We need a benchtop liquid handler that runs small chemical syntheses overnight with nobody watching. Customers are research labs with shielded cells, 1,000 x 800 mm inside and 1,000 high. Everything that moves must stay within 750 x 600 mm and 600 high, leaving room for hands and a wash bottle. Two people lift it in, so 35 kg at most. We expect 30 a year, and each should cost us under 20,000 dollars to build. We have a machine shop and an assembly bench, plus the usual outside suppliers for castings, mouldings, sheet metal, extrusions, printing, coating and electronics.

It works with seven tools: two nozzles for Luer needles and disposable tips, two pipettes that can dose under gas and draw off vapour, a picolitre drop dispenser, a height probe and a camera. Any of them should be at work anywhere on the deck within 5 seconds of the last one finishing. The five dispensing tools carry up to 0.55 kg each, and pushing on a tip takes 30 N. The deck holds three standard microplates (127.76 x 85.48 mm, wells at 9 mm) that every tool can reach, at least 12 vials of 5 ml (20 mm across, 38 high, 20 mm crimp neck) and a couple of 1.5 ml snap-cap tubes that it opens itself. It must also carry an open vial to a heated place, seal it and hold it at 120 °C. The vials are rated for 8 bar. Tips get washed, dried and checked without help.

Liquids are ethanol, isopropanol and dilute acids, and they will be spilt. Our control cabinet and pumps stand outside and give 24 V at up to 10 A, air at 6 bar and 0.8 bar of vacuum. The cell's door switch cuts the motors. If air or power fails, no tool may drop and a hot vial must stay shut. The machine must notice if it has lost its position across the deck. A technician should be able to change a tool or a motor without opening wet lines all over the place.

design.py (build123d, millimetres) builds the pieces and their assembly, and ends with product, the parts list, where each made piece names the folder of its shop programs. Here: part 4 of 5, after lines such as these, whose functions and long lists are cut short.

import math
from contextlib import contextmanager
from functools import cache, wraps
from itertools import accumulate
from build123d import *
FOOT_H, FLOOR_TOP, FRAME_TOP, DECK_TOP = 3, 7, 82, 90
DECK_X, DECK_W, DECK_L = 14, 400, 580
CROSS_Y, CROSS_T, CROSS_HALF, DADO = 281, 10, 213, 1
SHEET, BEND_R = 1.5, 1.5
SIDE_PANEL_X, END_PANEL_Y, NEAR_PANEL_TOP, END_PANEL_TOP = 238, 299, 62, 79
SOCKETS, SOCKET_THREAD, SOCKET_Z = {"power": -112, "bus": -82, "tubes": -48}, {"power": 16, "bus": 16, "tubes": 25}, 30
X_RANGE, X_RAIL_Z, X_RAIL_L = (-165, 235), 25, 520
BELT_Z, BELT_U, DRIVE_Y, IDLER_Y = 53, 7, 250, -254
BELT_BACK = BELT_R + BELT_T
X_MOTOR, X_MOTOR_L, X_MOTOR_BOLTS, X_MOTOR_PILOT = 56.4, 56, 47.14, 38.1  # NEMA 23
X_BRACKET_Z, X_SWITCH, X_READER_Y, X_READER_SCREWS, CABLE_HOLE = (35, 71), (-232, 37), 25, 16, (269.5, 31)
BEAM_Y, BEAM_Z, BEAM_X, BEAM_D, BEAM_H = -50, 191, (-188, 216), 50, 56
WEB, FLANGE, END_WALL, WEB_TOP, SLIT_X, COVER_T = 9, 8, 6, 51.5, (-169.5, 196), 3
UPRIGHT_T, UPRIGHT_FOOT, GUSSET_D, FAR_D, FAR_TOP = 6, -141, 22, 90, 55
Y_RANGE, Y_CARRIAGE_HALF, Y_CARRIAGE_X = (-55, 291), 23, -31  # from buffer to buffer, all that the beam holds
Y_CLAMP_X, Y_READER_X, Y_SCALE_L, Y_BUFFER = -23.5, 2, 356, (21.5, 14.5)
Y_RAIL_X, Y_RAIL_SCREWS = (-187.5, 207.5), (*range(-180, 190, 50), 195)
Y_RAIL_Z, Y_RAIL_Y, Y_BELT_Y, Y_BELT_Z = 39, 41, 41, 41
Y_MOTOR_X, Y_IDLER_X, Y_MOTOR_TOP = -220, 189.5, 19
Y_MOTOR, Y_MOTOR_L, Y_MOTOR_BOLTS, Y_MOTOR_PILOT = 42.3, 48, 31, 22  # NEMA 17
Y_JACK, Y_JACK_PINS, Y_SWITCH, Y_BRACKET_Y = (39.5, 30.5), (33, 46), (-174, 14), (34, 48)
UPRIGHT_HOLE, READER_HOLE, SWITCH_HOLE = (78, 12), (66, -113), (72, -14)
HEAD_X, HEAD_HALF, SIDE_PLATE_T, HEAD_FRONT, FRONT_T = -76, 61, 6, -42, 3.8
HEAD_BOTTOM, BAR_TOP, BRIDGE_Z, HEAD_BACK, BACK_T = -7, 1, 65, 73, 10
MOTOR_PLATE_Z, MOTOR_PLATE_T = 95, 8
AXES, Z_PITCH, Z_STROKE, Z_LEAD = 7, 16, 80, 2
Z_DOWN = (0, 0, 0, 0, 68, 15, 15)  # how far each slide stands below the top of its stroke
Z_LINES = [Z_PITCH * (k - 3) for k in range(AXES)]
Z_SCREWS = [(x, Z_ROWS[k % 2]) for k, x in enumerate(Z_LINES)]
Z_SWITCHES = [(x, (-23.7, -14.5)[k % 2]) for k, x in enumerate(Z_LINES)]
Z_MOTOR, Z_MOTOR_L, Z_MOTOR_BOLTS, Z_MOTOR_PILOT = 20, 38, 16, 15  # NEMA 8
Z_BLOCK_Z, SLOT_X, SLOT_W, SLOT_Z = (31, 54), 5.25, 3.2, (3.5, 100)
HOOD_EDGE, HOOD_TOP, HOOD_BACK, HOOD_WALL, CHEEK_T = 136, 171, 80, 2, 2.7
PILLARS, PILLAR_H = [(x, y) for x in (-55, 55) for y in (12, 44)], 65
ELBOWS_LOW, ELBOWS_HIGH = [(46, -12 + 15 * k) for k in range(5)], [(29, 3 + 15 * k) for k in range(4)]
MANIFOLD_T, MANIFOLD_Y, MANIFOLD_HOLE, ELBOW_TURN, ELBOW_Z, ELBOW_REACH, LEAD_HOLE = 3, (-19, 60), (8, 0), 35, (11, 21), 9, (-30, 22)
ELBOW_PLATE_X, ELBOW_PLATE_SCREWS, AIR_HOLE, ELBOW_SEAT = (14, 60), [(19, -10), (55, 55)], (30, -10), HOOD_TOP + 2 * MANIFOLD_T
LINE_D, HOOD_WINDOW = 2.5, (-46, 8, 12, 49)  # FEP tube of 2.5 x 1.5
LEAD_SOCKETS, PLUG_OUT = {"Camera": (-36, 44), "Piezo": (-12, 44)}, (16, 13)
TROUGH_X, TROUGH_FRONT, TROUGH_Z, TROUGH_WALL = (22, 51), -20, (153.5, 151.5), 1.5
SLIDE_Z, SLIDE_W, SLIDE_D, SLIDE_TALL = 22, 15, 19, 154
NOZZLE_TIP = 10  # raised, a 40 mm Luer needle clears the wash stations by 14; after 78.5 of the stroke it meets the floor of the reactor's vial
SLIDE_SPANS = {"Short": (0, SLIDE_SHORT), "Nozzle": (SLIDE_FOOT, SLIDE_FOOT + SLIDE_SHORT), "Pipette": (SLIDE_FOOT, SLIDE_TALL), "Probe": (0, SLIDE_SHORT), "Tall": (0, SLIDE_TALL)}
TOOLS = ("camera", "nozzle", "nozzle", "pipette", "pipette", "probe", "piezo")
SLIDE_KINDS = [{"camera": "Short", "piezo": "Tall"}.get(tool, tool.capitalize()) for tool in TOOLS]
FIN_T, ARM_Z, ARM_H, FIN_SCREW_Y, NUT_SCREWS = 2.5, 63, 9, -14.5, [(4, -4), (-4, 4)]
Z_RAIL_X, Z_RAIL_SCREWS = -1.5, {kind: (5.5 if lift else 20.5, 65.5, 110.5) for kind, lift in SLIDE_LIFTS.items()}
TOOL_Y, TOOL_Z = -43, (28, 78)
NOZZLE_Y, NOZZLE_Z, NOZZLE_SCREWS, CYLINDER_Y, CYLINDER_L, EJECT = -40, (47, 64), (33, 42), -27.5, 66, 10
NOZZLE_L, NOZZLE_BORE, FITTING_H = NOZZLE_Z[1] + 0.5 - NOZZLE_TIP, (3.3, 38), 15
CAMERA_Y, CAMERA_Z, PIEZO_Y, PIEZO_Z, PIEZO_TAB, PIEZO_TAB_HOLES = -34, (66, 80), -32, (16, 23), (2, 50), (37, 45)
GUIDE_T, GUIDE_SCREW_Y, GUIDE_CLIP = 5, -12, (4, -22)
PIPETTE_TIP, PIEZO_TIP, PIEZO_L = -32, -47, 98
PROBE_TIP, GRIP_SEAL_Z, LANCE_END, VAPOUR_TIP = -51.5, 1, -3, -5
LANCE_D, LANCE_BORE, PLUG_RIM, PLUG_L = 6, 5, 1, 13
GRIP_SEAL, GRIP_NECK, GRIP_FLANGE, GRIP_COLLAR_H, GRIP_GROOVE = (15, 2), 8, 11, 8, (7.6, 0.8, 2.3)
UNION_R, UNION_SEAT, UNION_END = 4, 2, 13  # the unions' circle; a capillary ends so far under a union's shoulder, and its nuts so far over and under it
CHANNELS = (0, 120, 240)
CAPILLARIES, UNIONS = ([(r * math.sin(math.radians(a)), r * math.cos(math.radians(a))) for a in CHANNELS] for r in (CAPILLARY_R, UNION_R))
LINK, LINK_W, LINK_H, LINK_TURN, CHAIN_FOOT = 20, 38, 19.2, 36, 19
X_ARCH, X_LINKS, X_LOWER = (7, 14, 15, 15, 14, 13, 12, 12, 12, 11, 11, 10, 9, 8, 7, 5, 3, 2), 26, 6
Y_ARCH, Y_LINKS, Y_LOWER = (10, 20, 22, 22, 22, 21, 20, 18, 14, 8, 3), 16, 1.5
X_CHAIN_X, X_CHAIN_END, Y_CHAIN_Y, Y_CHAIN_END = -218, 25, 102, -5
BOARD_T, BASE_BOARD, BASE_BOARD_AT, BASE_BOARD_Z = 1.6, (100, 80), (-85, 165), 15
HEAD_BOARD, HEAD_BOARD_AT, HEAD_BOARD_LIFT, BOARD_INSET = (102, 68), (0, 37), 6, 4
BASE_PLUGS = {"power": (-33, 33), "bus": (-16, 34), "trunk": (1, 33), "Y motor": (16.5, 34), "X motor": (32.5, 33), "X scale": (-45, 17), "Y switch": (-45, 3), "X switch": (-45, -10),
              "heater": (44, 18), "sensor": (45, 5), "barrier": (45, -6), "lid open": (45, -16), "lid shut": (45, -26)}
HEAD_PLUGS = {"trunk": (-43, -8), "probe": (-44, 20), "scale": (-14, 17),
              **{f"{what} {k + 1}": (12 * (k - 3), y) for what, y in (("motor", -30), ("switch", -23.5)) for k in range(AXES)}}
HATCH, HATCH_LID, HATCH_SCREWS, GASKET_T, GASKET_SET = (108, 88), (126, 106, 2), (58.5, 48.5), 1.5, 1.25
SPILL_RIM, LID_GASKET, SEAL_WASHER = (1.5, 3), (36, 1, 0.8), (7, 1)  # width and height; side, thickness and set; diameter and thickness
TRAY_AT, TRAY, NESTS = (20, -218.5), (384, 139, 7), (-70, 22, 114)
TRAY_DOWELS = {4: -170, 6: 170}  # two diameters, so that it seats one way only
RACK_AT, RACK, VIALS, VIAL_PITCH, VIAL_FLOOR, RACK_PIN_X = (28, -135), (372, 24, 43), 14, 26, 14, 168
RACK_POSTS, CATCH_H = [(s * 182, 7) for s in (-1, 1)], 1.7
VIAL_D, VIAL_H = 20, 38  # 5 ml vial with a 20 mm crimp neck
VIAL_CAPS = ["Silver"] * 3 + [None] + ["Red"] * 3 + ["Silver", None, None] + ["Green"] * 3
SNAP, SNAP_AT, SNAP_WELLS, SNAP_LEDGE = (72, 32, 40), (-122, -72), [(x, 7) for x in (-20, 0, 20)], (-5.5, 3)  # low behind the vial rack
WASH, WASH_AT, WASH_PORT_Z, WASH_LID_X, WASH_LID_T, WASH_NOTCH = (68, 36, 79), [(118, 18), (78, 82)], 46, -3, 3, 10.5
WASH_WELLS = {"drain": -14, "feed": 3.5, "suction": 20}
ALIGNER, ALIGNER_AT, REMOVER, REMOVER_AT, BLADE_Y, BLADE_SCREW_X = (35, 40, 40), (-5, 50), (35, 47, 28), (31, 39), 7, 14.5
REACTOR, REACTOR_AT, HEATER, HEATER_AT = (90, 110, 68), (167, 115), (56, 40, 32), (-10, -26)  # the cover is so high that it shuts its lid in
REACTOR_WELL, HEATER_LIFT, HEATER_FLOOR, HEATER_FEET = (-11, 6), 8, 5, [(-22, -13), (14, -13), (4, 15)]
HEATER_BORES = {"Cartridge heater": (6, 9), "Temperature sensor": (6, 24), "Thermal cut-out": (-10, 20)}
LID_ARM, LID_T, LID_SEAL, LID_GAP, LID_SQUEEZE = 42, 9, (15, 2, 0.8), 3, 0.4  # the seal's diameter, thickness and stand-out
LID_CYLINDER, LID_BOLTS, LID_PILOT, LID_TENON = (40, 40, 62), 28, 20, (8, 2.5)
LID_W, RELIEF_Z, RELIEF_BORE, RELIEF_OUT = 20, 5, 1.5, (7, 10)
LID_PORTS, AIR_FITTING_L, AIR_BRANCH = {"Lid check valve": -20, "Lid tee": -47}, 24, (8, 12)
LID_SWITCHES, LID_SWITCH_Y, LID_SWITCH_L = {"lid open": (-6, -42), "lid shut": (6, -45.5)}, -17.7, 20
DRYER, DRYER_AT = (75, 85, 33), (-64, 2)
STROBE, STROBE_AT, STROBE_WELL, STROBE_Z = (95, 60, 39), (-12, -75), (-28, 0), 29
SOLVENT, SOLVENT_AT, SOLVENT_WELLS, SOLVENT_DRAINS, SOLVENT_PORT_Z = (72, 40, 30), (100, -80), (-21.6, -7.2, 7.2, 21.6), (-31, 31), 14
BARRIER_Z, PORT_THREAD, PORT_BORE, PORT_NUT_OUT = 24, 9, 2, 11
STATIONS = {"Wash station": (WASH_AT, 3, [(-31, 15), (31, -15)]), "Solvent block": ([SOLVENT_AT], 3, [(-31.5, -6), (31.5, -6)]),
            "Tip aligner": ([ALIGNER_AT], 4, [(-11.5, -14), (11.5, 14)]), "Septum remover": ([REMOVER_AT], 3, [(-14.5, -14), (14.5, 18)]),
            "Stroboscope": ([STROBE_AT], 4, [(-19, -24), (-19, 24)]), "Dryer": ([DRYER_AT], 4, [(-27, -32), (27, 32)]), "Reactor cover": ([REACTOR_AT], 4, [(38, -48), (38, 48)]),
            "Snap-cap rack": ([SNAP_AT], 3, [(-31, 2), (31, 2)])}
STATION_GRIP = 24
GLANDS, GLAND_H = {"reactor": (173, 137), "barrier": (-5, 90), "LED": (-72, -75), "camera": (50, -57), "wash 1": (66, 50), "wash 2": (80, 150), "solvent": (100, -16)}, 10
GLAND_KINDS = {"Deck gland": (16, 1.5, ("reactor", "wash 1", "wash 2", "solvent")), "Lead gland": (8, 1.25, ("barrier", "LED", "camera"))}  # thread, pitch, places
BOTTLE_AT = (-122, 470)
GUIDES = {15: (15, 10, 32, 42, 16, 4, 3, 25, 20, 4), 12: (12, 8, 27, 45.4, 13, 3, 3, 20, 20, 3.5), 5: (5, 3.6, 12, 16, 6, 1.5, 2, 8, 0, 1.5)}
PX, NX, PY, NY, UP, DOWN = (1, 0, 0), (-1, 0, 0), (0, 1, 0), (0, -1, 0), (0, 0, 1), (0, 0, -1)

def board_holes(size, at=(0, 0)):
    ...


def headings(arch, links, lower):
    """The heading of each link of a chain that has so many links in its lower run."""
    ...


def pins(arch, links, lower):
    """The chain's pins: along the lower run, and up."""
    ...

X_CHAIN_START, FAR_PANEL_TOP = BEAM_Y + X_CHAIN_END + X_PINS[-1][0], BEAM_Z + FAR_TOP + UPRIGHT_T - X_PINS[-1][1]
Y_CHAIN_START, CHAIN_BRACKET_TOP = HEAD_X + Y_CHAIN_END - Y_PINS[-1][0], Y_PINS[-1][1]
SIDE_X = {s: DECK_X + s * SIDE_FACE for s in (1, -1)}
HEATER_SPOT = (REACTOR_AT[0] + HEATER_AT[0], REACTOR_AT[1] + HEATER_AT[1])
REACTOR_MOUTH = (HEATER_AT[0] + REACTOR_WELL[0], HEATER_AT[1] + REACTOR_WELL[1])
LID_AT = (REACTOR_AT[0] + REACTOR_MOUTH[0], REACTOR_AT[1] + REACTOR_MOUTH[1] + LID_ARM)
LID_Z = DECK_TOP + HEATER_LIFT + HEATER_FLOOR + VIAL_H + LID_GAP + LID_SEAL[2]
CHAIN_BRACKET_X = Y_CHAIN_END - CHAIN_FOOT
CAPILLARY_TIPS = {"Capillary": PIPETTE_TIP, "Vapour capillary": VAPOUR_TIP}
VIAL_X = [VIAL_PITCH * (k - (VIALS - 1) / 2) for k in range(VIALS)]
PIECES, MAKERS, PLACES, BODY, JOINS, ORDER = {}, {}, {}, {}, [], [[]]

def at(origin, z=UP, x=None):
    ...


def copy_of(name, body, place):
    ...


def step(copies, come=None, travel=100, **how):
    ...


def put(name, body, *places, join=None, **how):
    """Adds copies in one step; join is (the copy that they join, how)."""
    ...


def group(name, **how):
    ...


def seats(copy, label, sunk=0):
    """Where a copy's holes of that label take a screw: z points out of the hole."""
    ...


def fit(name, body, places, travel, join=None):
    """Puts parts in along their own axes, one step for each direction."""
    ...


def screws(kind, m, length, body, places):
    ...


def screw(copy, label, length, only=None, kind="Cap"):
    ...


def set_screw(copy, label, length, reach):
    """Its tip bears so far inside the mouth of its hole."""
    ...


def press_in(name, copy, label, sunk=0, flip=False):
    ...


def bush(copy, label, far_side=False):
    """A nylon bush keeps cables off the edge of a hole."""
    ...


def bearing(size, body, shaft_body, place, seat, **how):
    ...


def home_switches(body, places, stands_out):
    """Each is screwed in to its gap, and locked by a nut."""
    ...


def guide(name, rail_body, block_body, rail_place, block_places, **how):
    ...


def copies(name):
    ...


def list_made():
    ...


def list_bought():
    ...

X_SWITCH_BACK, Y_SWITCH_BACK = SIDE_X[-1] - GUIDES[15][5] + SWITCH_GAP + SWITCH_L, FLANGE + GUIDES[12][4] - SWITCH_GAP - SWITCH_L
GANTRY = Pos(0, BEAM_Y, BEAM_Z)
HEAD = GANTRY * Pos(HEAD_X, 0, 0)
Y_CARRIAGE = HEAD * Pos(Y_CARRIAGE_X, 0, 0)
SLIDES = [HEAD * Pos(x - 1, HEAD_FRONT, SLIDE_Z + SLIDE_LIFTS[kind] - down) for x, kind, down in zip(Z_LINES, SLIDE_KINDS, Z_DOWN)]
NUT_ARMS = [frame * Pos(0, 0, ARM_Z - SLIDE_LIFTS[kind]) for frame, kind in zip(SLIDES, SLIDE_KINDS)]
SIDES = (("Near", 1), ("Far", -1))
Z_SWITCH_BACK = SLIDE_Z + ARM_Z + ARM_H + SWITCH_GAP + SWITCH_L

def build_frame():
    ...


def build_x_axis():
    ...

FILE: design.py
def equip_station(station, frame):
    name = station.rpartition("-")[0]
    if name in ("Wash station", "Solvent block"):
        fit("Port nut", "base", seats(station, "ports")[1], 15)
    if name == "Wash station":
        screw(put("Wash lid", "base", frame * Pos(0, 0, WASH[2] - WASH_LID_T), come=UP), "station", 8)
    elif name == "Tip aligner":
        put("Light barrier", "base", frame * Pos(0, 0, BARRIER_Z), come=UP, join=(station, "glue"))
    elif name == "Septum remover":
        screw(put("Stripper blade", "base", frame * Pos(0, BLADE_Y, REMOVER[2]), come=UP), "block", 6)
    elif name == "Snap-cap rack":
        for well in SNAP_WELLS:
            tube, cap = step([copy_of(part, "base", frame * Pos(*well, SNAP[2])) for part in ("Snap-cap tube", "Snap-cap lid")], come=UP, travel=50)
            JOINS.extend([[tube, station, "rests"], [cap, tube, "press"]])
        screw(put("Hinge keeper", "base", frame * Pos(0, 0, SNAP[2] + SNAP_LEDGE[1]), come=UP), "rack", 6)
    elif name == "Stroboscope":
        fit("Strobe camera", "base", [frame * at((STROBE[0] / 2, 0, STROBE_Z), PX)], 70)
        set_screw(station, "camera", 5, STROBE[2] - STROBE_Z - 4.99)
        put("Strobe LED", "base", frame * at((-STROBE[0] / 2 - 1, 0, STROBE_Z), PX, PY), come=NX, travel=20, join=(station, "glue"))

def build_deck():
    top = lambda spot, z=0: Pos(*spot, DECK_TOP + z)
    with group("deck", come=UP):
        deck = put("Deck", "base", Pos(DECK_X, 0, FRAME_TOP))
        put("Deck rim", "base", Pos(DECK_X, 0, DECK_TOP), come=UP, join=(deck, "glue"))
        for d in TRAY_DOWELS:
            press_in(f"Dowel {d}x12", deck, f"tray {d}", sunk=8)
        press_in("Dowel 4x12", deck, "key", sunk=8)
        for kind in GLAND_KINDS:
            fit(kind, "base", seats(deck, kind)[1], 20)
        put("Rack pin", "base", *seats(deck, "rack")[1], come=UP, travel=20)
        block = top(HEATER_SPOT, HEATER_LIFT)
        put("Insulator", "base", *[top(HEATER_SPOT) * Pos(*f, 0) for f in HEATER_FEET], come=UP)
        heater = put("Heater block", "base", block, come=UP)
        heater_seats = seats(deck, "heater")[1]
        fit("Sealing washer", "base", heater_seats, 10)
        screws("Cap", 3, 20, "base", [q * Pos(0, 0, SEAL_WASHER[1]) for q in heater_seats])
        for name, (y, z) in HEATER_BORES.items():
            fit(name, "base", [block * at((HEATER[0] / 2, y, z), PX)], 40, join=None if "cut-out" in name else (heater, "glue"))
        under = Pos(*LID_AT, FRAME_TOP)
        put("Lid gasket", "base", under * Pos(0, 0, LID_GASKET[2] - LID_GASKET[1]), come=DOWN, travel=20)
        with group("lid cylinder", come=DOWN):
            cylinder = step([copy_of("Lid cylinder", "base", under), copy_of("Lid piston", "lid piston", under), copy_of("Lid rod", "lid", under)])[0]
            # The check valve shuts the clamping air in until the opening line, through the tee, pilots it open: the lid stays shut if the air fails.
            for (name, z), branch in zip(LID_PORTS.items(), (DOWN, UP)):
                fit(name, "base", [under * at((-LID_CYLINDER[0] / 2, 0, z), NX, branch)], 20)
            put("Lid switch", "base", *[under * Pos(x, LID_SWITCH_Y, z) for x, z in LID_SWITCHES.values()], come=DOWN, travel=50, join=(cylinder, "clamp"))
        screw(deck, "lid cylinder", 16)
        with group("reactor lid", come=UP):
            lid = put("Reactor lid", "lid", Pos(*LID_AT, LID_Z))
            put("Lid seal", "lid", PLACES[lid] * Pos(LID_ARM, 0, -LID_SEAL[2]), come=DOWN, travel=10, join=(lid, "press"))
            fit("Relief valve", "lid", [PLACES[lid] * at((LID_ARM, LID_W / 2, RELIEF_Z), PY, NX)], 20)
        screw(lid, "rod", 12)
    screw(deck, "frame", 12)
    put("Hatch gasket", "base", Pos(0, 0, DECK_TOP), come=UP)
    screw(put("Hatch lid", "base", Pos(0, 0, DECK_TOP + GASKET_SET), come=UP), "deck", 8)
    put("Motor hatch gasket", "base", Pos(0, 0, DECK_TOP), come=UP)
    screw(put("Motor hatch lid", "base", Pos(0, 0, DECK_TOP + GASKET_SET), come=UP), "deck", 8)
    for name, (places, _, _) in STATIONS.items():
        for k, place in enumerate(places):
            with group(f"{name.lower()} {k + 1}", come=UP):
                station = put(name, "base", top(place))
                equip_station(station, top(place))
            screw(station, "deck", 35 if name == "Septum remover" else STATION_GRIP + 6)
    put("Strobe ring", "base", top(STROBE_AT, STROBE[2] - 2 - SHEET) * Pos(*STROBE_WELL, 0), come=UP, join=("Stroboscope-1", "rests"))
    put("Drying pad", "base", top(DRYER_AT, DRYER[2] - 5), come=UP, join=("Dryer-1", "rests"))
    put("Vial", "base", block * Pos(*REACTOR_WELL, HEATER_FLOOR), come=UP, join=(heater, "rests"))
    with group("tray", come=UP, travel=30):
        tray = put("Tray", "base", top(TRAY_AT))
        press_in("Dowel 3x16", tray, "pins", sunk=TRAY[2])
    JOINS.append([tray, deck, "rests"])
    with group("vial rack", come=UP):
        rack = put("Vial rack", "base", top(RACK_AT))
        press_in("Dowel 4x24", rack, "posts", sunk=10)
        fit("Catch ring", "base", seats(rack, "catches", -CATCH_H / 2)[1], 10)
        fit("Catch screw", "base", seats(rack, "catches")[1], 10)
    fit("Spring plunger", "base", seats(rack, "plungers")[1], 30)
    for k, (x, colour) in enumerate(zip(VIAL_X, VIAL_CAPS)):
        with group(f"vial {k + 1}", come=UP):
            vial = put("Vial", "base", top(RACK_AT, VIAL_FLOOR) * Pos(x, 0, 0), join=(rack, "rests"))
            if colour:
                put(f"{colour} cap", "base", PLACES[vial] * Pos(0, 0, VIAL_H), come=UP, travel=20, join=(vial, "crimp"))


def build_gantry():
    far, near = BEAM_X
    with group("gantry", come=UP, travel=200):
        beam = put("Beam", "gantry", GANTRY)
        fit("Y buffer", "gantry", [GANTRY * at((near - END_WALL, *Y_BUFFER), NX)], 20)
        covered = [x for x in Y_RAIL_SCREWS if abs(x - HEAD_X - Y_CARRIAGE_X) < GUIDES[12][3] / 2 + 3]
        for k, place in enumerate((GANTRY * Pos(0, Y_RAIL_Y, FLANGE), GANTRY * at((0, WEB, Y_RAIL_Z), PY, PX))):
            rail = guide("Y", "gantry", "head", place, [place * Pos(HEAD_X + Y_CARRIAGE_X, 0, 0)], come=UP)
            screw(rail, "seat", 8, only=set(Y_RAIL_SCREWS) - set(covered))
            screw(rail, "seat", 8, only=covered)
            ORDER[-1][-1]["aside"] = {f"Y block-{k + 1}": [10, 0, 0]}  # slid off the hole
        put("Y scale", "gantry", GANTRY * Pos(HEAD_X + Y_CARRIAGE_X + Y_READER_X + sum(Y_RANGE) / 2, WEB / 2, WEB_TOP), come=UP, join=(beam, "glue"))
        carriage = put("Y carriage", "head", Y_CARRIAGE, come=NX, travel=140)
        screw(carriage, "flange block", 8)
        screw(carriage, "web block", 8, kind="Button")
        screw(put("Y read head", "head", Y_CARRIAGE * Pos(Y_READER_X, WEB + GUIDES[12][4] + 2.5, WEB_TOP + 1) * Rot(0, 0, -90), come=UP), "carriage", 6)
        with group("far upright", come=NX):
            upright = put("Far upright", "gantry", GANTRY * Pos(far, 0, 0))
            flange = GANTRY * Pos(Y_MOTOR_X, Y_BELT_Y, Y_MOTOR_TOP)
            bracket = put("Y motor bracket", "gantry", flange, come=NX)
            screw(upright, "bracket", 12)
            bush(upright, "bush", far_side=True)
            bush(upright, "small bush")
            fit("Y buffer", "gantry", seats(upright, "buffer")[1], 20)
        fit("Dowel 3x12", "gantry", seats(upright, "dowels", 12)[1], 20, join=(beam, "press"))
        screw(upright, "beam", 12)
        step([copy_of("Y stator", "gantry", flange), copy_of("Y rotor", "Y drive", flange)], come=DOWN)
        screw(bracket, "motor", 10)
        set_screw(put("Y pulley", "Y drive", GANTRY * Pos(Y_MOTOR_X, Y_BELT_Y, Y_BELT_Z), come=UP), "shaft", 5, 5.25)
        home_switches("gantry", [GANTRY * at((*Y_SWITCH, Y_SWITCH_BACK), DOWN, PX)], -Y_SWITCH_BACK)
        press_in("Dowel 4x24", beam, "jack pins", sunk=24)
        tensioner = put("Y tensioner", "gantry", GANTRY * Pos(Y_IDLER_X, Y_BELT_Y, Y_JACK[1]), path=[[-15, 0, 0], [0, 0, 60]])
        screw(beam, "jack", 16)  # it draws against the belt's pull, and the set screw then holds the setting
        set_screw(tensioner, "lock", 4, 4)
        idler = GANTRY * Pos(Y_IDLER_X, Y_BELT_Y, Y_BELT_Z)
        step([copy_of("Idler sleeve", "gantry", idler), copy_of("Idler", "Y idler", idler)], come=UP)
        screws("Cap", 5, 20, "gantry", [idler * Pos(0, 0, 7)])
        put("Y belt", "gantry", GANTRY * Pos(Y_MOTOR_X, Y_BELT_Y, Y_BELT_Z), in_place="wound")
        put("Belt clamp", "head", Y_CARRIAGE * at((Y_CLAMP_X, Y_BELT_Y + BELT_BACK, Y_BELT_Z), PY, PX), path=[[0, -4, 0], [0, 0, 60]])
        screw(carriage, "clamp", 10)
        screw(put("Beam cover", "gantry", GANTRY * Pos(0, 0, BEAM_H), come=UP), "beam", 8)
        plate = put("Near upright", "gantry", GANTRY * Pos(near, 0, 0), come=PX)
        fit("Dowel 3x8", "gantry", seats(plate, "dowels", 8)[1], 20, join=(beam, "press"))
        screw(plate, "beam", 8)
        with group("chain shelf", come=DOWN, travel=160):
            shelf = put("Chain shelf", "gantry", GANTRY)
            press_in("Clinch nut", shelf, "nuts")
        screw(shelf, "beam", 8)
    screw(upright, "foot", 12)
    screw(plate, "foot", 12)
    gusset = put("Gusset", "gantry", GANTRY * Pos(near, 0, 0), come=PX)
    screw(gusset, "foot", 12)
    screw(gusset, "tie", 12)
    with group("motor housing", come=NX):
        press_in("Insert", put("Motor housing", "gantry", GANTRY * Pos(far - UPRIGHT_T, 0, 0)), "inserts")
    screw(upright, "housing", 8)
    screw(put("Top plate", "gantry", GANTRY * Pos(far, 0, FAR_TOP), come=UP), "upright", 12)


def build_head():
    with group("head", come=UP, travel=150):
        front = put("Head front", "head", HEAD)
        for word, s in SIDES:
            put(f"{word} head side", "head", HEAD * Pos(s * (HEAD_HALF - SIDE_PLATE_T), 0, 0), come=PY)
        screw(front, "sides", 6)
        for k, (frame, kind) in enumerate(zip(SLIDES, SLIDE_KINDS)):
            body = f"Z{k + 1} slide"
            with group(body, come=NY):
                put(f"{kind} slide", body, frame)
                rail = frame * at((Z_RAIL_X, -GUIDES[5][4], SLIDE_SPANS[kind][0]), PY, UP)
                screw(guide("Z", body, "head", rail, [rail * Pos(z - SLIDE_Z + Z_DOWN[k], 0, 0) for z in Z_BLOCK_Z], come=PY, travel=30), "seat", 6, only=Z_RAIL_SCREWS[kind], kind="Rail")
            screw(front, f"blocks {k}", 5)  # three turns in the block's 1.5 of thread bear 1 kN
            screw(put("Nut arm", body, NUT_ARMS[k], come=PY, travel=200), "slide", 8)
        with group("head back", come=PY):
            back = put("Head back", "head", HEAD)
            put("Chain bracket", "head", HEAD * Pos(CHAIN_BRACKET_X, 0, 0), come=PY)
            screw(back, "bracket", 16)
        for word, _ in SIDES:
            screw(f"{word} head side-1", "back", 12)
        with group("motor plate", path=[[0, 6, 0], [0, 0, 100]]):
            plate = put("Motor plate", "head", HEAD * Pos(0, 0, MOTOR_PLATE_Z))
            press_in("Dowel 3x8", plate, "dowels", sunk=4.5)
        screw(plate, "sides", 12)
        screw(plate, "back", 12)
        stands_out = Z_SWITCH_BACK - MOTOR_PLATE_Z - MOTOR_PLATE_T
        home_switches("head", [HEAD * Pos(*q, Z_SWITCH_BACK) for q in Z_SWITCHES], stands_out)
        # Each drive goes in from above by itself; to change one, its two top screws are undone and its lead screw is spun out of the nut.
        for k, (x, y) in enumerate(Z_SCREWS):
            flange = HEAD * at((x, y, MOTOR_PLATE_Z + MOTOR_PLATE_T), DOWN, PX)
            nut = NUT_ARMS[k] * Pos(1, y - HEAD_FRONT, ARM_H)
            unit = step([copy_of("Z stator", "head", flange), copy_of("Z lead screw", f"Z{k + 1} screw", flange), copy_of("Z nut", f"Z{k + 1} slide", nut)], come=UP, travel=150)
            screw(unit[0], "plate", 45)
            screw(f"Nut arm-{k + 1}", f"nut {k % 2}", 12)
        with group("bearing bar", come=DOWN, travel=40):
            bar = put("Bearing bar", "head", HEAD)
            for k, (x, y) in enumerate(Z_SCREWS):
                bearing(683, "head", f"Z{k + 1} screw", HEAD * Pos(x, y, BAR_TOP - 3), bar, come=UP, travel=20)
        fit("Dowel 3x8", "head", seats(front, "dowels", 8)[1], 20, join=(bar, "press"))
        screw(front, "bar", 6)
        ORDER[-1][-1]["aside"] = {c: [0, 0, down] for k, down in enumerate(Z_DOWN) if down > SLIDE_Z for c in BODY if BODY[c] == f"Z{k + 1} slide"}  # wound up, off the screw
        for word, _ in SIDES:
            screw(f"{word} head side-1", "bar", 10)
        top = HEAD * Pos(0, 0, MOTOR_PLATE_Z + MOTOR_PLATE_T)
        fit("Board spacer", "head", [top * Pos(*q, 0) for q in board_holes(HEAD_BOARD, HEAD_BOARD_AT)], 20)
        board = put("Head board", "head", top * Pos(*HEAD_BOARD_AT, HEAD_BOARD_LIFT), come=UP)
        screws("Cap", 3, 6, "head", [PLACES[board] * Pos(x, y, BOARD_T) for x, y in board_holes(HEAD_BOARD)])
        fit("Pillar", "head", [top * Pos(*q, 0) for q in PILLARS], 20)
        build_tools()
    fit("Dowel 4x16", "head", seats(back, "dowels", 16)[1], 20, join=("Y carriage-1", "press"))
    screw(back, "carriage", 12)
    put("Hood", "head", HEAD, come=UP, travel=150)
    lid = HEAD * Pos(0, 0, HOOD_TOP)
    manifold = put("Manifold plate", "head", lid, come=UP)
    screw(manifold, "pillars", 12)
    bush(manifold, "bush")
    for lead, q in LEAD_SOCKETS.items():
        fit(f"{lead} socket", "head", [lid * Pos(*q, MANIFOLD_T)], 30)
        fit(f"{lead} plug", "head", [lid * Pos(*q, MANIFOLD_T + 2)], 20)
    with group("elbow plate", come=UP, travel=40):
        strip = put("Elbow plate", "head", lid * Pos(0, 0, MANIFOLD_T))
        bush(strip, "bush")
        for name, spots in (("Elbow", ELBOWS_LOW), ("Long elbow", ELBOWS_HIGH)):
            for q in spots:
                put(name, "head", HEAD * Pos(*q, ELBOW_SEAT) * Rot(0, 0, ELBOW_TURN), come=UP, travel=40)
    screw(strip, "plate", 6)


def build_tools():
    """The holders stay on their slides. Each tool is let go by one set screw from the front, once its fittings are undone; a pipette after its tube guide and grip collar."""
    for k, (frame, tool) in enumerate(zip(SLIDES, TOOLS)):
        body, under = f"Z{k + 1} slide", dict(path=[[0, 0, {"probe": -85, "piezo": -40}.get(tool, -45)], [0, -100, 0]])
        holder_ = put({"camera": "Camera", "nozzle": "Nozzle", "piezo": "Piezo"}.get(tool, "Tool") + " holder", body, frame, come=NY)
        screw(holder_, "slide", 10)
        if tool == "camera":
            put("Camera", body, frame * Pos(0, CAMERA_Y, CAMERA_Z[0]), **under)
            set_screw(holder_, "tool", 3, 3.51)
            screw(put("Cap opener", body, frame, come=NY), "slide", 8)
        elif tool == "nozzle":
            nose = frame * Pos(0, CYLINDER_Y, NOZZLE_Z[1])
            step([copy_of("Ejector cylinder", body, nose), copy_of("Ejector piston", f"ejector {k}", nose)], come=UP)
            screw(put("Ejector", f"ejector {k}", frame * Pos(0, NOZZLE_Y, NOZZLE_Z[0] - 0.5), **under), "rod", 10)
            nozzle = put("Nozzle", body, frame * Pos(0, NOZZLE_Y, NOZZLE_TIP), path=[[0, 0, -50], [0, -100, 0]])
            set_screw(holder_, "tool", 4, 4.525)
            fit("Nozzle fitting", body, seats(nozzle, "fitting")[1], 20)
            put("Nozzle seal", body, frame * Pos(0, NOZZLE_Y, NOZZLE_TIP + 10.75), come=DOWN, travel=20)
        elif tool == "pipette":
            with group(f"pipette {k}", come=UP, travel=130):
                core = put("Pipette core", body, frame * Pos(0, TOOL_Y, TOOL_Z[1] - 30))
                lance = put("Pipette lance", body, frame * Pos(0, TOOL_Y, LANCE_END), come=DOWN, join=(core, "braze"))
                plug = put("Lance plug", body, PLACES[lance], come=DOWN, travel=20, join=(lance, "braze"))
                for name, (x, y), turn in zip(("Vapour capillary", "Capillary", "Capillary"), CAPILLARIES, CHANNELS):
                    put(name, body, frame * Pos(x, TOOL_Y + y, CAPILLARY_TIPS[name]) * Rot(0, 0, -turn), come=UP, travel=200, join=(plug, "braze"))
            set_screw(holder_, "tool", 3, 3.51)
            if k == TOOLS.index("pipette"):
                with group("grip collar", **under):
                    collar = put("Grip collar", body, frame * Pos(0, TOOL_Y, GRIP_SEAL_Z + GRIP_SEAL[1]))
                    put("Lance seal", body, PLACES[collar] * Pos(0, 0, sum(GRIP_GROOVE[1:]) / 2), come=UP, travel=20)
                    put("Grip seal", body, frame * Pos(0, TOOL_Y, GRIP_SEAL_Z), come=DOWN, travel=10)
                set_screw(collar, "lance", 4, (GRIP_SEAL[0] - LANCE_D) / 2)
        elif tool == "probe":
            put("Height probe", body, frame * Pos(0, TOOL_Y, TOOL_Z[1]), come=UP)
            set_screw(holder_, "tool", 3, 3.51)
            set_screw(put("Probe collar", body, frame * Pos(0, TOOL_Y, TOOL_Z[0] - 20), **under), "probe", 4, 4.01)
        else:
            tip = put("Piezo tip", body, frame * Pos(0, PIEZO_Y, PIEZO_TIP), **under)
            set_screw(holder_, "tool", 5, 5.51)
            put("Piezo union", body, PLACES[tip] * Pos(0, 0, PIEZO_L + UNION_SEAT), come=UP, travel=20, join=(tip, "crimp"))
        if tool in ("pipette", "piezo"):
            tube_guide = put("Tube guide", body, frame * Pos(0, 0, SLIDE_TALL), come=UP)
            screw(tube_guide, "slide", 10)
        if tool == "pipette":
            fit("Tube union", body, seats(tube_guide, "unions")[1], 30)


def close_base():
    for word, s in SIDES:
        with group(f"{word.lower()} panel", come=(s, 0, 0)):
            panel = put(f"{word} panel", "base", Pos(s * SIDE_PANEL_X, 0, 0))
            if s < 0:
                press_in("Clinch nut", panel, "nuts")
                put("Chain ramp", "base", Pos(X_CHAIN_X, 0, FAR_PANEL_TOP), come=UP)
                screw(panel, "ramp", 10)
        screw(panel, "floor", 6)


def fit_end_panels():
    for word, s in (("Front", -1), ("Rear", 1)):
        with group(f"{word.lower()} panel", come=(0, s, 0)):
            press_in("Panel standoff", put(f"{word} panel", "base", Pos(0, s * END_PANEL_Y, 0)), "standoffs", flip=True)
        screw(f"{word} cross member-1", "panel", 12)


# name: the body that it starts on, the body that it ends on, its first pin, the way of its lower run, its arch, and which way a positive move rolls it
CHAINS = {"X": ("base", "gantry", (X_CHAIN_X, X_CHAIN_START, FAR_PANEL_TOP + LINK_H / 2), NY, (X_ARCH, X_LINKS, X_LOWER), -1),
          "Y": ("gantry", "head", (Y_CHAIN_START, BEAM_Y + Y_CHAIN_Y, BEAM_Z + LINK_H / 2), PX, (Y_ARCH, Y_LINKS, Y_LOWER), 1)}


def link_places(name):
    """The place of each link, and of the end bracket."""
    _, _, start, run, shape, _ = CHAINS[name]
    return [at(start, UP, run) * Pos(u, 0, v) * Rot(0, -a, 0) for (u, v), a in zip(pins(*shape), headings(*shape) + [180])]


def turns(name, moved=0):
    """The turn at each pin when the chain's axis has moved so far."""
    (arch, links, lower), roll = CHAINS[name][4:]
    angles = [0] + headings(arch, links, lower + roll * moved / (2 * LINK))
    return [b - a for a, b in zip(angles, angles[1:])]


def lay_chains():
    for name, (first, last, start, run, _, _) in CHAINS.items():
        *links, end = link_places(name)
        chain = [copy_of("Chain start", first, at(start, UP, run)), *[copy_of("Chain link", f"{name} link {k + 1}", q) for k, q in enumerate(links)], copy_of("Chain end", last, end)]
        step(chain[::2], in_place="threaded")
        step(chain[1::2], in_place="threaded")
        screw(chain[0], "foot", 6)
        screw(chain[-1], "foot", 8)


def spot(frame, *xyz):
    return [round(v, 2) for v in (frame * Pos(*xyz)).position]


def joints():
    hinge = lambda name, on, where, axis, **more: {"name": name, "type": "hinge", "on": on, "moves": name, "at": list(where), "axis": list(axis), **more}
    slide = lambda name, on, moves, where, axis, span, **more: {"name": name, "type": "slide", "on": on, "moves": moves, "at": list(where), "axis": list(axis), "range": list(span), **more}
    # Gantry and head move with all tools raised; a tool goes through its whole stroke over the bare deck, and stops short of it in a vial.
    raised = {f"Z{k + 1}": down for k, down in enumerate(Z_DOWN) if down}
    out = [slide("X", "base", "gantry", (SIDE_X[1] + 8, BEAM_Y + 15, X_RAIL_Z), PY, X_RANGE, after=raised),
           slide("Y", "gantry", "head", spot(Y_CARRIAGE, 0, Y_RAIL_Y, FLANGE + 6), PX, Y_RANGE, after=raised)]
    out += [slide(f"Z{k + 1}", "head", f"Z{k + 1} slide", spot(frame, Z_RAIL_X, -3, 20 + down), UP, (down - Z_STROKE, down), after={z: up for z, up in raised.items() if z != f"Z{k + 1}"} | rolled(X=10 * LINK))
            for k, (frame, down) in enumerate(zip(SLIDES, Z_DOWN))]
    out += [slide(f"Eject {k}", f"Z{k + 1} slide", f"ejector {k}", spot(SLIDES[k], 0, CYLINDER_Y, NOZZLE_Z[1]), DOWN, (0, EJECT)) for k in (1, 2)]
    out += [slide("Lid clamp", "base", "lid piston", (*LID_AT, FRAME_TOP - 30), DOWN, (0, LID_GAP + LID_SQUEEZE), after={"Lid swing": 90}),
            hinge("Lid swing", "lid piston", (*LID_AT, FRAME_TOP - 30), DOWN, range=[0, 90]) | {"moves": "lid"}]
    out += [hinge("X drive", "base", (DECK_X, DRIVE_Y, BELT_Z), PX), *[hinge(f"X idler {w.lower()}", "base", (SIDE_X[s] + s * BELT_U, IDLER_Y, BELT_Z), PX) for w, s in SIDES]]
    out += [hinge(name, "gantry", spot(GANTRY, x, Y_BELT_Y, Y_BELT_Z), UP) for name, x in (("Y drive", Y_MOTOR_X), ("Y idler", Y_IDLER_X))]
    out += [hinge(f"Z{k + 1} screw", "head", spot(HEAD, x, y, MOTOR_PLATE_Z), UP) for k, (x, y) in enumerate(Z_SCREWS)]
    for name, (first, _, _, run, _, _) in CHAINS.items():
        for k, (place, turn) in enumerate(zip(link_places(name), turns(name))):
            out.append(hinge(f"{name} link {k + 1}", f"{name} link {k}" if k else first, place.position, Vector(run).cross(Vector(UP)), range=[-turn, LINK_TURN - turn], limp=True))
    return out


def rolled(**moves):
    for name in CHAINS:
        if name in moves:
            now, drawn = turns(name, moves[name]), turns(name)
            moves |= {f"{name} link {k + 1}": round(now[k] - drawn[k], 2) for k in range(len(now)) if k not in SETTLING[name]}
    return moves


SETTLING = {"X": (11, 14, 17), "Y": (7, 9, 10)}


def over(k, x, y, tool_y=TOOL_Y):
    """The X and Y that bring the tool of slide k over a point of the deck."""
    tool = spot(SLIDES[k - 1], 0, tool_y, 0)
    return y - tool[1], x - tool[0]


def glide(start, end, seconds, legs=4):
    places = [[a + (b - a) * (k + 1) / legs for a, b in zip(start, end)] for k in range(legs)]
    return [{"move": rolled(X=x, Y=y), "seconds": seconds / legs, "steady": True} for x, y in places]


# ---------------------------------------------------------------- cables and tubes
def course(body, frame, r, *corners):
    """Points and directions along straight runs from corner to corner, bent to the radius r."""
    spots = [(frame * Pos(*c)).position for c in corners]
    runs = [b - a for a, b in zip(spots, spots[1:])]
    points = [(spots[0], runs[0])]
    for k, (before, after) in enumerate(zip(runs, runs[1:])):
        room = min(before.length * (0.5 if k else 0.98), after.length * (0.5 if k < len(runs) - 2 else 0.98))
        cut = min(r * math.tan(math.radians(before.get_angle(after)) / 2), room - 0.05)
        points += [(spots[k + 1] - before.normalized() * cut, before), (spots[k + 1] + after.normalized() * cut, after)]
    return [(body, *q) for q in points + [(spots[-1], runs[-1])]]


def through_chain(name, across, up=0):
    return [(f"{name} link {k + 1}", (q * Pos(LINK / 2, across, up)).position, Plane(q).x_dir) for k, q in enumerate(link_places(name)[:-1])]


def cable(d, finish, *courses):
    return {"d": d, "finish": finish, "through": [[body, [round(v, 2) for v in where], [round(v, 3) for v in way.normalized()]] for c in courses for body, where, way in c]}


LEAD, HOT_LEAD, TUBE = "black rubber", "white silicone", "#c9dcec plastic"
SOCKET_IN = CROSS_Y + CROSS_T - 18
CHAIN_Z = FAR_PANEL_TOP + LINK_H / 2
BOARD_TOP = MOTOR_PLATE_Z + MOTOR_PLATE_T + HEAD_BOARD_LIFT + BOARD_T


def base_plug(name, high, pin=0):
    x, y = (a + b for a, b in zip(BASE_BOARD_AT, BASE_PLUGS[name]))
    return [(x, y + pin, BASE_BOARD_Z + BOARD_T), (x, y + pin, high)]


def head_plug(name, high):
    x, y = (a + b for a, b in zip(HEAD_BOARD_AT, HEAD_PLUGS[name]))
    return [(x, y, BOARD_TOP), (x, y, high)]


def socket(name, y):
    return [(SOCKETS[name], SOCKET_IN, SOCKET_Z), (SOCKETS[name], y, SOCKET_Z)]


def to_gantry(d, start, in_hole, across, then, up=0):
    """Through the far side member, along the trough and the X chain, and down into the motor housing."""
    x, y, z = X_CHAIN_X + across, CABLE_HOLE[0] + in_hole[0], CABLE_HOLE[1] + in_hole[1]
    level, window = FAR_TOP + UPRIGHT_T + LINK_H / 2 - up, X_CHAIN_START + 75
    trough = [(-138, y, z), (x, y, z), (x, 200, 20), (x, window + 40, 20), (x, window - 14, CHAIN_Z + up), (x, X_CHAIN_START + 5, CHAIN_Z + up)]
    return course("base", Pos(), 3.8 * d, *start, *trough) + through_chain("X", across, up) + course("gantry", GANTRY, 3.8 * d, (x, X_CHAIN_END + 12, level), (x, 74, level), *[(x, *q) if len(q) == 2 else q for q in then])


def to_head(d, start, in_hole, across, in_upright, then):
    """On through the far upright, along the shelf and the Y chain, and in at the back of the hood."""
    y, z, lane = UPRIGHT_HOLE[0] + in_upright[0], UPRIGHT_HOLE[1] + in_upright[1], Y_CHAIN_Y + across
    shelf = [(y, z), (-165, y, z), (-105, lane, LINK_H / 2), (Y_CHAIN_START - 5, lane, LINK_H / 2)]
    level = CHAIN_BRACKET_TOP + LINK_H / 2
    return to_gantry(d, start, in_hole, across, shelf) + through_chain("Y", across) + course("head", HEAD, 3.8 * d, (Y_CHAIN_END - 12, lane, level), (then[0][0], lane, level), *then)


def loop(k, start, top, end, r=45):
    """An arch from the top of the hood down to slide k, with slack for its stroke."""
    x, y = Z_LINES[k] - 1 + end[0][0], HEAD_FRONT + end[0][1]
    crown = Vector((start[-1][0] + x) / 2, (start[-1][1] + y) / 2, top)
    way = Vector(x - start[-1][0], y - start[-1][1], 0)
    return course("head", HEAD, 12, *start) + [("head", (HEAD * Pos(crown)).position, way)] + course(f"Z{k + 1} slide", SLIDES[k], 10, *end)


def in_gland(name, k, count):
    """The place of one of several lines in a deck gland."""
    angle = math.pi + 2 * math.pi * k / count
    return GLANDS[name][0] + 2.8 * math.cos(angle), GLANDS[name][1] + 2.8 * math.sin(angle)

def base_cables():
    base = lambda d, *corners, finish=LEAD: cable(d, finish, course("base", Pos(), 3.8 * d, *corners))
    out = [base(6, *socket("power", 240), (-115, 226, 44), *base_plug("power", 46)[::-1]),
           base(4, *socket("bus", 245), (-96, 222, 40), *base_plug("bus", 40)[::-1]),
           base(5, *base_plug("X motor", 44), (0, 190, 44), (0, DRIVE_Y - X_MOTOR / 2, 44)),
           base(2.5, *base_plug("X switch", X_SWITCH[1]), (-125, 100, X_SWITCH[1]), (-125, X_SWITCH[0], X_SWITCH[1]), (X_SWITCH_BACK, *X_SWITCH))]
    face = HEATER_SPOT[0] + HEATER[0] / 2
    heater, sensor, cut_out = [(face + back, HEATER_SPOT[1] + y, DECK_TOP + HEATER_LIFT + z) for back, (y, z) in zip((2, 3.5, 8), HEATER_BORES.values())]
    for k, (d, plug, end) in enumerate(((2.5, "heater", cut_out), (2.5, "heater", heater), (2, "sensor", sensor))):
        (u, v), level, lane = in_gland("reactor", k, 4), 60 - 4 * k, face + 19 - 3 * k
        out.append(base(d, *base_plug(plug, level), (u, v + 42, level), (u, v, level), (u, v, DECK_TOP + 32), (lane, v - 17, DECK_TOP + 28), (lane, *end[1:]), end, finish=HOT_LEAD))
    out.append(base(1.5, tuple(Vector(cut_out) - (0, 0, 3)), (face + 15, cut_out[1], cut_out[2] - 3), (face + 15, heater[1] - 1, heater[2]), tuple(Vector(heater) - (0, 1, 0)), finish=HOT_LEAD))
    optics, slot = DECK_TOP + STROBE_Z, DECK_TOP + ALIGNER[2] - 3.5
    out += [base(2.5, *base_plug("barrier", 48), (*GLANDS["barrier"], 48), (*GLANDS["barrier"], slot), (ALIGNER_AT[0], ALIGNER_AT[1] + 11, slot)),
            *[base(1, *socket("bus", 235), (-30, 212, 44), (-30, y, 44), (GLANDS["LED"][0], y, 44), (GLANDS["LED"][0], y, optics), (STROBE_AT[0] - STROBE[0] / 2 - 4.8, y, optics), finish=colour)
              for y, colour in ((STROBE_AT[1] - 1.27, "red plastic"), (STROBE_AT[1] + 1.27, "black plastic"))],
            base(2.5, *socket("bus", 225), (0, 210, SOCKET_Z), (*GLANDS["camera"], SOCKET_Z), (*GLANDS["camera"], optics), (GLANDS["camera"][0] + 1, STROBE_AT[1], optics), (STROBE_AT[0] + STROBE[0] / 2 + 6, STROBE_AT[1], optics))]
    to_rear = [(-5, 212, 26), *socket("tubes", 212)[::-1]]
    for name, (x, y), size, ports, z, rise in (("wash 1", WASH_AT[0], WASH, WASH_WELLS.values(), WASH_PORT_Z, 0), ("wash 2", WASH_AT[1], WASH, WASH_WELLS.values(), WASH_PORT_Z, 0),
                                               ("solvent", SOLVENT_AT, SOLVENT, sorted(SOLVENT_WELLS + SOLVENT_DRAINS), SOLVENT_PORT_Z, 22)):
        for k, along in enumerate(ports):
            (u, v), nut = in_gland(name, k, len(ports)), (x + along, y + size[1] / 2 + PORT_NUT_OUT, DECK_TOP + z)
            lead_out = [(nut[0], nut[1] + 9.5, nut[2] + up) for up in sorted({0, rise})]
            out.append(base(LINE_D, nut, *lead_out, (u, v, nut[2] + rise), (u, v, 26), *to_rear, finish=TUBE))
    (x, y), (reach, branch), levels = (LID_AT[0] - LID_CYLINDER[0] / 2, LID_AT[1]), AIR_BRANCH, [FRAME_TOP + z for z in LID_PORTS.values()]
    out += [base(4, (x - AIR_FITTING_L, y, z), (x - 62, y, z), (45, 200, 30), *to_rear, finish=TUBE) for z in levels]
    out.append(base(4, (x - branch, y, levels[0] - reach + 4), (x - branch, y, levels[1] + reach - 4), finish=TUBE))
    for k, (plug, (u, z)) in enumerate(LID_SWITCHES.items()):
        u, v, z = LID_AT[0] + u, LID_AT[1] + LID_SWITCH_Y, FRAME_TOP + z
        out.append(base(2, *base_plug(plug, 38 - 4 * k), (u, v - 28 - 4 * k, z - 8), (u, v, z - 8), (u, v, z)))
    # The relief valve's line bends with the lid, and leads its vapour out to the waste bottle.
    (u, v), side = in_gland("reactor", 3, 4), LID_W / 2 + RELIEF_OUT[1]
    out.append(cable(LINE_D, TUBE, course("lid", Pos(*LID_AT, LID_Z), 10, (LID_ARM - RELIEF_OUT[0] + 4, side, RELIEF_Z), (4, side, RELIEF_Z), (4, side, -10)),
                     course("base", Pos(), 10, (u, v, DECK_TOP + 14), (u, v, 26), (u - 8, v + 40, 26), *to_rear)))
    # The bottle's line passes the control box's wash pump on its way to the gland
    x, y = SOCKETS["tubes"], SOCKET_IN + 34
    out.append(base(3, (x, y, SOCKET_Z), (x, y + 40, SOCKET_Z), (BOTTLE_AT[0] + 10, BOTTLE_AT[1] - 70, 275), (*BOTTLE_AT, 275), (*BOTTLE_AT, 37), finish=TUBE))
    return out


def gantry_cables():
    far, (y, z) = BEAM_X[0], READER_HOLE
    lead = lambda d, *route, **more: cable(d, LEAD, to_gantry(d, *route, **more))
    return [lead(4, base_plug("Y motor", 38) + [(-80, 234, 38), (-112, 252, 36)], (1, 5), 8.2, [(80, -20), (Y_BELT_Y + Y_MOTOR / 2, -20)]),
            lead(2.5, base_plug("Y switch", 34) + [(-138, 205, 34), (-125, 255, 33)], (0, 0.5), 12, [SWITCH_HOLE, (Y_SWITCH[0], *SWITCH_HOLE), (*Y_SWITCH, SWITCH_HOLE[1]), (*Y_SWITCH, Y_SWITCH_BACK)], up=1.6),
            lead(2.5, base_plug("X scale", 31) + [(-134, 210, 31), (-122, 256, 31)], (-1, -6.5), 12, [(74, -30), (far - 15, y, -58), (far - 15, y, z), (far + 8, y, z), (far + 8, X_READER_Y + 12, z)], up=-1.6)]


def head_cables():
    head = lambda d, *corners, finish=LEAD: cable(d, finish, course("head", HEAD, 3.8 * d, *corners))
    motor_top, level, lane, reader = MOTOR_PLATE_Z + MOTOR_PLATE_T + Z_MOTOR_L, CHAIN_BRACKET_TOP + LINK_H / 2, Y_CHAIN_Y - 11, Y_CARRIAGE_X + Y_READER_X
    fan, run = (-40, lane, 148), HOOD_TOP - 14
    # One sleeve holds nine liquid, gas and vacuum tubes of 1.6 and the two air tubes of 2. All stay outside the hood.
    out = [cable(7, TUBE, to_head(7, socket("tubes", 228) + [(-100, 228, 22)], (-4, -2), lane - Y_CHAIN_Y, (-1, -5), [fan])),
           cable(6, LEAD, to_head(6, base_plug("trunk", 44) + [(-90, 245, 38)], (3.8, -2.5), -4, (5, -0.5), [(-50, 74, 126), (-45, 54, 144), *head_plug("trunk", 144)[::-1]])),
           head(2, (reader, WEB + 18.5, WEB_TOP + 2.5), (reader, 57, WEB_TOP + 2.5), (reader, 57, 70), head_plug("scale", 88)[1], head_plug("scale", BOARD_TOP - BOARD_T)[1])]
    for k, (x, y) in enumerate(Z_SCREWS):
        u, v = Z_SWITCHES[k]
        out += [head(2.5, *head_plug(f"motor {k + 1}", motor_top + 8.5), (x, y - 6, motor_top + 8.5), (x, y - 6, motor_top)),
                head(2, *head_plug(f"switch {k + 1}", motor_top + 10), (u, v, motor_top + 10), (u, v, Z_SWITCH_BACK))]
    guide_top = SLIDE_TALL + GUIDE_T
    # The camera's and the piezo tip's shielded leads plug in on the hood, and go on from there to the rear socket.
    for (u, v), k, d, (in_hole, across, in_upright, x), top, end in (
            (LEAD_SOCKETS["Camera"], 0, 3.5, ((-4, 4.5), 1.3, (-2.5, 3.5), -54), 228, [(0, CAMERA_Y, 140), (0, CAMERA_Y, CAMERA_Z[0] + 18)]),
            (LEAD_SOCKETS["Piezo"], 6, 2.5, ((5.5, 3), 4.6, (2.5, 5.5), -57), 246, [(*GUIDE_CLIP, guide_top + 8), (*GUIDE_CLIP, 130), (5.5, PIEZO_Y, 75), (5.5, PIEZO_Y, PIEZO_Z[1] + 22), (2, PIEZO_Y, PIEZO_Z[1] + 10)])):
        inside = [(x, 76, 133), (x + 3, 62, 135), (u, v, 139), (u, v, HOOD_TOP + MANIFOLD_T - 12)]
        y, z = v - PLUG_OUT[0], HOOD_TOP + MANIFOLD_T + 2 + PLUG_OUT[1]
        out += [cable(d, LEAD, to_head(d, socket("bus", 250) + [(-112, 248, 34)], in_hole, across, in_upright, inside)), cable(d, LEAD, loop(k, [(u, y, z), (u, y - 13, z), (u, y - 15, z + 14)], top, end))]
    probe = (0, TOOL_Y, TOOL_Z[1] + 3)
    out.append(cable(1.6, LEAD, loop(5, [*head_plug("probe", 135), (*LEAD_HOLE, 152), (*LEAD_HOLE, HOOD_TOP + 14)], 245, [(*probe[:2], 150), probe])))

    def in_trough(n, x, y):
        """From the sleeve's end along the hood's back, and forward in a lane of the trough."""
        inlet = TROUGH_X[1] - 3 - 2.2 * n
        return [fan, (*fan[:2], run), (inlet, lane, run), (inlet, 56, run), (x, y, run)]
    air = (0, CYLINDER_Y, NOZZLE_Z[1] + CYLINDER_L)
    for n, k, y, top in ((9, 1, AIR_HOLE[1] + 1, 230), (10, 2, AIR_HOLE[1] - 1, 225)):
        out.append(cable(2, TUBE, loop(k, [*in_trough(n, AIR_HOLE[0], y), (AIR_HOLE[0], y, ELBOW_SEAT + 14)], top, [(*air[:2], 150), air])))
    # Every loop ends in a fitting at both ends: an elbow on the hood, and a union or a push-in fitting on the tool.
    ends = [(6, (0, PIEZO_Y, PIEZO_TIP + PIEZO_L + 2 * UNION_SEAT))] + [(k, (x, TOOL_Y + y, guide_top + UNION_SEAT)) for k in (4, 3) for x, y in UNIONS]
    ends += [(k, (0, NOZZLE_Y, NOZZLE_TIP + NOZZLE_L + 4)) for k in (2, 1)]
    elbows = [(q, ELBOW_Z[0]) for q in ELBOWS_LOW] + [(q, ELBOW_Z[1]) for q in ELBOWS_HIGH]
    for n, ((k, end), ((x, y), high)) in enumerate(zip(ends, elbows)):
        port = lambda reach, up=0: (x + reach * math.sin(math.radians(ELBOW_TURN)), y - reach * math.cos(math.radians(ELBOW_TURN)), ELBOW_SEAT + high + up)
        out += [cable(LINE_D, TUBE, loop(k, [port(4), port(23), port(22, 24)], 262 + 3 * n, [(*end[:2], guide_top + 19), end])),
                head(1.6, *in_trough(n, x, y), (x, y, ELBOW_SEAT - 12), finish=TUBE)]
    return out


if __name__ == "__main__":
    list_made()
    list_bought()
    build_frame()
    build_x_axis()
    fit_end_panels()
    build_deck()
    build_gantry()
    close_base()
    build_head()
    lay_chains()
    bottle = put("Wash bottle", "base", Pos(*BOTTLE_AT, 0), come=UP)
    put("Inlet filter", "base", Pos(*BOTTLE_AT, 5), come=UP, travel=250, join=(bottle, "rests"))
    put("Bottle cap", "base", Pos(*BOTTLE_AT, 0), come=UP)

    assembly = Compound(children=[
        *copies("Floor plate"),  # Floor plate
        *copies("Front cross member"),  # Front cross member
        *copies("Post"),  # Post
        *copies("Post cap"),  # Post cap
        *copies("Near side member"),  # Near side member
        *copies("Far side member"),  # Far side member
        *copies("Rear cross member"),  # Rear cross member
        *copies("Grip pocket"),  # Grip pocket
        *copies("Base board"),  # Base board
        *copies("X motor bracket"),  # X motor bracket
        *copies("Shaft support"),  # Shaft support
        *copies("Half shaft"),  # Half shaft
        *copies("X tensioner"),  # X tensioner
        *copies("Near carriage"),  # Near carriage
        *copies("Belt clamp"),  # Belt clamp
        *copies("Far carriage"),  # Far carriage
        *copies("Front panel"),  # Front panel
        *copies("Rear panel"),  # Rear panel
        *copies("Deck"),  # Deck
        *copies("Rack pin"),  # Rack pin
        *copies("Heater block"),  # Heater block
        *copies("Reactor lid"),  # Reactor lid
        *copies("Hatch gasket"),  # Hatch gasket
        *copies("Hatch lid"),  # Hatch lid
        *copies("Motor hatch gasket"),  # Motor hatch gasket
        *copies("Motor hatch lid"),  # Motor hatch lid
        *copies("Lid gasket"),  # Lid gasket
        *copies("Wash station"),  # Wash station
        *copies("Wash lid"),  # Wash lid
        *copies("Solvent block"),  # Solvent block
        *copies("Snap-cap rack"),  # Snap-cap rack
        *copies("Hinge keeper"),  # Hinge keeper
        *copies("Tip aligner"),  # Tip aligner
        *copies("Septum remover"),  # Septum remover
        *copies("Stripper blade"),  # Stripper blade
        *copies("Stroboscope"),  # Stroboscope
        *copies("Strobe ring"),  # Strobe ring
        *copies("Dryer"),  # Dryer
        *copies("Reactor cover"),  # Reactor cover
        *copies("Tray"),  # Tray
        *copies("Vial rack"),  # Vial rack
        *copies("Beam"),  # Beam
        *copies("Y carriage"),  # Y carriage
        *copies("Far upright"),  # Far upright
        *copies("Y motor bracket"),  # Y motor bracket
        *copies("Y tensioner"),  # Y tensioner
        *copies("Beam cover"),  # Beam cover
        *copies("Near upright"),  # Near upright
        *copies("Chain shelf"),  # Chain shelf
        *copies("Gusset"),  # Gusset
        *copies("Motor housing"),  # Motor housing
        *copies("Top plate"),  # Top plate
        *copies("Near panel"),  # Near panel
        *copies("Far panel"),  # Far panel
        *copies("Chain ramp"),  # Chain ramp
        *copies("Head front"),  # Head front
        *copies("Near head side"),  # Near head side
        *copies("Far head side"),  # Far head side
        *copies("Short slide"),  # Short slide
        *copies("Nut arm"),  # Nut arm
        *copies("Nozzle slide"),  # Nozzle slide
        *copies("Pipette slide"),  # Pipette slide
        *copies("Probe slide"),  # Probe slide
        *copies("Tall slide"),  # Tall slide
        *copies("Head back"),  # Head back
        *copies("Chain bracket"),  # Chain bracket
        *copies("Motor plate"),  # Motor plate
        *copies("Bearing bar"),  # Bearing bar
        *copies("Head board"),  # Head board
        *copies("Hood"),  # Hood
        *copies("Manifold plate"),  # Manifold plate
        *copies("Elbow plate"),  # Elbow plate
        *copies("Camera holder"),  # Camera holder
        *copies("Cap opener"),  # Cap opener
        *copies("Nozzle holder"),  # Nozzle holder
        *copies("Ejector"),  # Ejector
        *copies("Nozzle"),  # Nozzle
        *copies("Tool holder"),  # Tool holder
        *copies("Pipette core"),  # Pipette core
        *copies("Pipette lance"),  # Pipette lance
        *copies("Lance plug"),  # Lance plug
        *copies("Vapour capillary"),  # Vapour capillary
        *copies("Capillary"),  # Capillary
        *copies("Grip collar"),  # Grip collar
        *copies("Tube guide"),  # Tube guide
        *copies("Probe collar"),  # Probe collar
        *copies("Piezo holder"),  # Piezo holder
        *copies("Board standoff"),  # Board standoff
        *copies("Cable bush 18x12"),  # Cable bush 18x12
        *copies("Foot"),  # Foot
        *copies("Buffer spacer"),  # Buffer spacer
        *copies("X buffer"),  # X buffer
        *copies("Power socket"),  # Power socket
        *copies("Bus socket"),  # Bus socket
        *copies("Tube gland"),  # Tube gland
        *copies("X stator"),  # X stator
        *copies("X rotor"),  # X rotor
        *copies("X rail"),  # X rail
        *copies("X block"),  # X block
        *copies("Coupling"),  # Coupling
        *copies("Coupling cap"),  # Coupling cap
        *copies("Bearing 688 outer"),  # Bearing 688 outer
        *copies("Bearing 688 inner"),  # Bearing 688 inner
        *copies("X pulley"),  # X pulley
        *copies("Idler sleeve"),  # Idler sleeve
        *copies("Idler"),  # Idler
        *copies("X belt"),  # X belt
        *copies("Home switch"),  # Home switch
        *copies("Lock nut"),  # Lock nut
        *copies("X scale"),  # X scale
        *copies("X read head"),  # X read head
        *copies("Panel standoff"),  # Panel standoff
        *copies("Dowel 4x12"),  # Dowel 4x12
        *copies("Dowel 6x12"),  # Dowel 6x12
        *copies("Deck gland"),  # Deck gland
        *copies("Lead gland"),  # Lead gland
        *copies("Insulator"),  # Insulator
        *copies("Sealing washer"),  # Sealing washer
        *copies("Deck rim"),  # Deck rim
        *copies("Cartridge heater"),  # Cartridge heater
        *copies("Temperature sensor"),  # Temperature sensor
        *copies("Thermal cut-out"),  # Thermal cut-out
        *copies("Lid cylinder"),  # Lid cylinder
        *copies("Lid piston"),  # Lid piston
        *copies("Lid rod"),  # Lid rod
        *copies("Lid seal"),  # Lid seal
        *copies("Lid check valve"),  # Lid check valve
        *copies("Lid tee"),  # Lid tee
        *copies("Lid switch"),  # Lid switch
        *copies("Relief valve"),  # Relief valve
        *copies("Snap-cap tube"),  # Snap-cap tube
        *copies("Snap-cap lid"),  # Snap-cap lid
        *copies("Port nut"),  # Port nut
        *copies("Light barrier"),  # Light barrier
        *copies("Strobe camera"),  # Strobe camera
        *copies("Strobe LED"),  # Strobe LED
        *copies("Drying pad"),  # Drying pad
        *copies("Vial"),  # Vial
        *copies("Dowel 3x16"),  # Dowel 3x16
        *copies("Dowel 4x24"),  # Dowel 4x24
        *copies("Catch ring"),  # Catch ring
        *copies("Catch screw"),  # Catch screw
        *copies("Spring plunger"),  # Spring plunger
        *copies("Silver cap"),  # Silver cap
        *copies("Red cap"),  # Red cap
        *copies("Green cap"),  # Green cap
        *copies("Y buffer"),  # Y buffer
        *copies("Y rail"),  # Y rail
        *copies("Y block"),  # Y block
        *copies("Y scale"),  # Y scale
        *copies("Y read head"),  # Y read head
        *copies("Cable bush 20x6"),  # Cable bush 20x6
        *copies("Cable bush 6x6"),  # Cable bush 6x6
        *copies("Dowel 3x12"),  # Dowel 3x12
        *copies("Y stator"),  # Y stator
        *copies("Y rotor"),  # Y rotor
        *copies("Y pulley"),  # Y pulley
        *copies("Y belt"),  # Y belt
        *copies("Dowel 3x8"),  # Dowel 3x8
        *copies("Clinch nut"),  # Clinch nut
        *copies("Insert"),  # Insert
        *copies("Z rail"),  # Z rail
        *copies("Z block"),  # Z block
        *copies("Z stator"),  # Z stator
        *copies("Z lead screw"),  # Z lead screw
        *copies("Z nut"),  # Z nut
        *copies("Bearing 683 outer"),  # Bearing 683 outer
        *copies("Bearing 683 inner"),  # Bearing 683 inner
        *copies("Board spacer"),  # Board spacer
        *copies("Pillar"),  # Pillar
        *copies("Dowel 4x16"),  # Dowel 4x16
        *copies("Cable bush 12x3"),  # Cable bush 12x3
        *copies("Cable bush 6x3"),  # Cable bush 6x3
        *copies("Camera socket"),  # Camera socket
        *copies("Camera plug"),  # Camera plug
        *copies("Piezo socket"),  # Piezo socket
        *copies("Piezo plug"),  # Piezo plug
        *copies("Elbow"),  # Elbow
        *copies("Long elbow"),  # Long elbow
        *copies("Camera"),  # Camera
        *copies("Ejector cylinder"),  # Ejector cylinder
        *copies("Ejector piston"),  # Ejector piston
        *copies("Nozzle seal"),  # Nozzle seal
        *copies("Grip seal"),  # Grip seal
        *copies("Lance seal"),  # Lance seal
        *copies("Nozzle fitting"),  # Nozzle fitting
        *copies("Tube union"),  # Tube union
        *copies("Piezo union"),  # Piezo union
        *copies("Height probe"),  # Height probe
        *copies("Piezo tip"),  # Piezo tip
        *copies("Chain start"),  # Chain start
        *copies("Chain link"),  # Chain link
        *copies("Chain end"),  # Chain end
        *copies("Wash bottle"),  # Wash bottle
        *copies("Inlet filter"),  # Inlet filter
        *copies("Bottle cap"),  # Bottle cap
        *copies("Cap screw M5x12"),  # Cap screw M5x12
        *copies("Cap screw M5x20"),  # Cap screw M5x20
        *copies("Flat screw M4x12"),  # Flat screw M4x12
        *copies("Cap screw M3x12"),  # Cap screw M3x12
        *copies("Cap screw M3x6"),  # Cap screw M3x6
        *copies("Cap screw M4x12"),  # Cap screw M4x12
        *copies("Cap screw M4x16"),  # Cap screw M4x16
        *copies("Set screw M3x3"),  # Set screw M3x3
        *copies("Cap screw M5x25"),  # Cap screw M5x25
        *copies("Cap screw M3x8"),  # Cap screw M3x8
        *copies("Cap screw M3x10"),  # Cap screw M3x10
        *copies("Cap screw M3x25"),  # Cap screw M3x25
        *copies("Flat screw M2x10"),  # Flat screw M2x10
        *copies("Cap screw M3x20"),  # Cap screw M3x20
        *copies("Cap screw M5x16"),  # Cap screw M5x16
        *copies("Flat screw M5x12"),  # Flat screw M5x12
        *copies("Flat screw M2x8"),  # Flat screw M2x8
        *copies("Cap screw M3x30"),  # Cap screw M3x30
        *copies("Cap screw M4x30"),  # Cap screw M4x30
        *copies("Cap screw M3x35"),  # Cap screw M3x35
        *copies("Set screw M3x5"),  # Set screw M3x5
        *copies("Flat screw M3x8"),  # Flat screw M3x8
        *copies("Button screw M3x8"),  # Button screw M3x8
        *copies("Flat screw M2x6"),  # Flat screw M2x6
        *copies("Flat screw M3x12"),  # Flat screw M3x12
        *copies("Flat screw M3x10"),  # Flat screw M3x10
        *copies("Flat screw M3x16"),  # Flat screw M3x16
        *copies("Set screw M3x4"),  # Set screw M3x4
        *copies("Cap screw M4x10"),  # Cap screw M4x10
        *copies("Cap screw M2x6"),  # Cap screw M2x6
        *copies("Rail screw M2x6"),  # Rail screw M2x6
        *copies("Flat screw M2x5"),  # Flat screw M2x5
        *copies("Cap screw M2x45"),  # Cap screw M2x45
        *copies("Cap screw M2x12"),  # Cap screw M2x12
    ])

    SLIDE_NUMBERS = range(1, AXES + 1)
    AT_VIAL = over(5, RACK_AT[0] + VIAL_X[3], RACK_AT[1])
    AT_REACTOR = over(5, REACTOR_AT[0] + REACTOR_MOUTH[0], REACTOR_AT[1] + REACTOR_MOUTH[1])
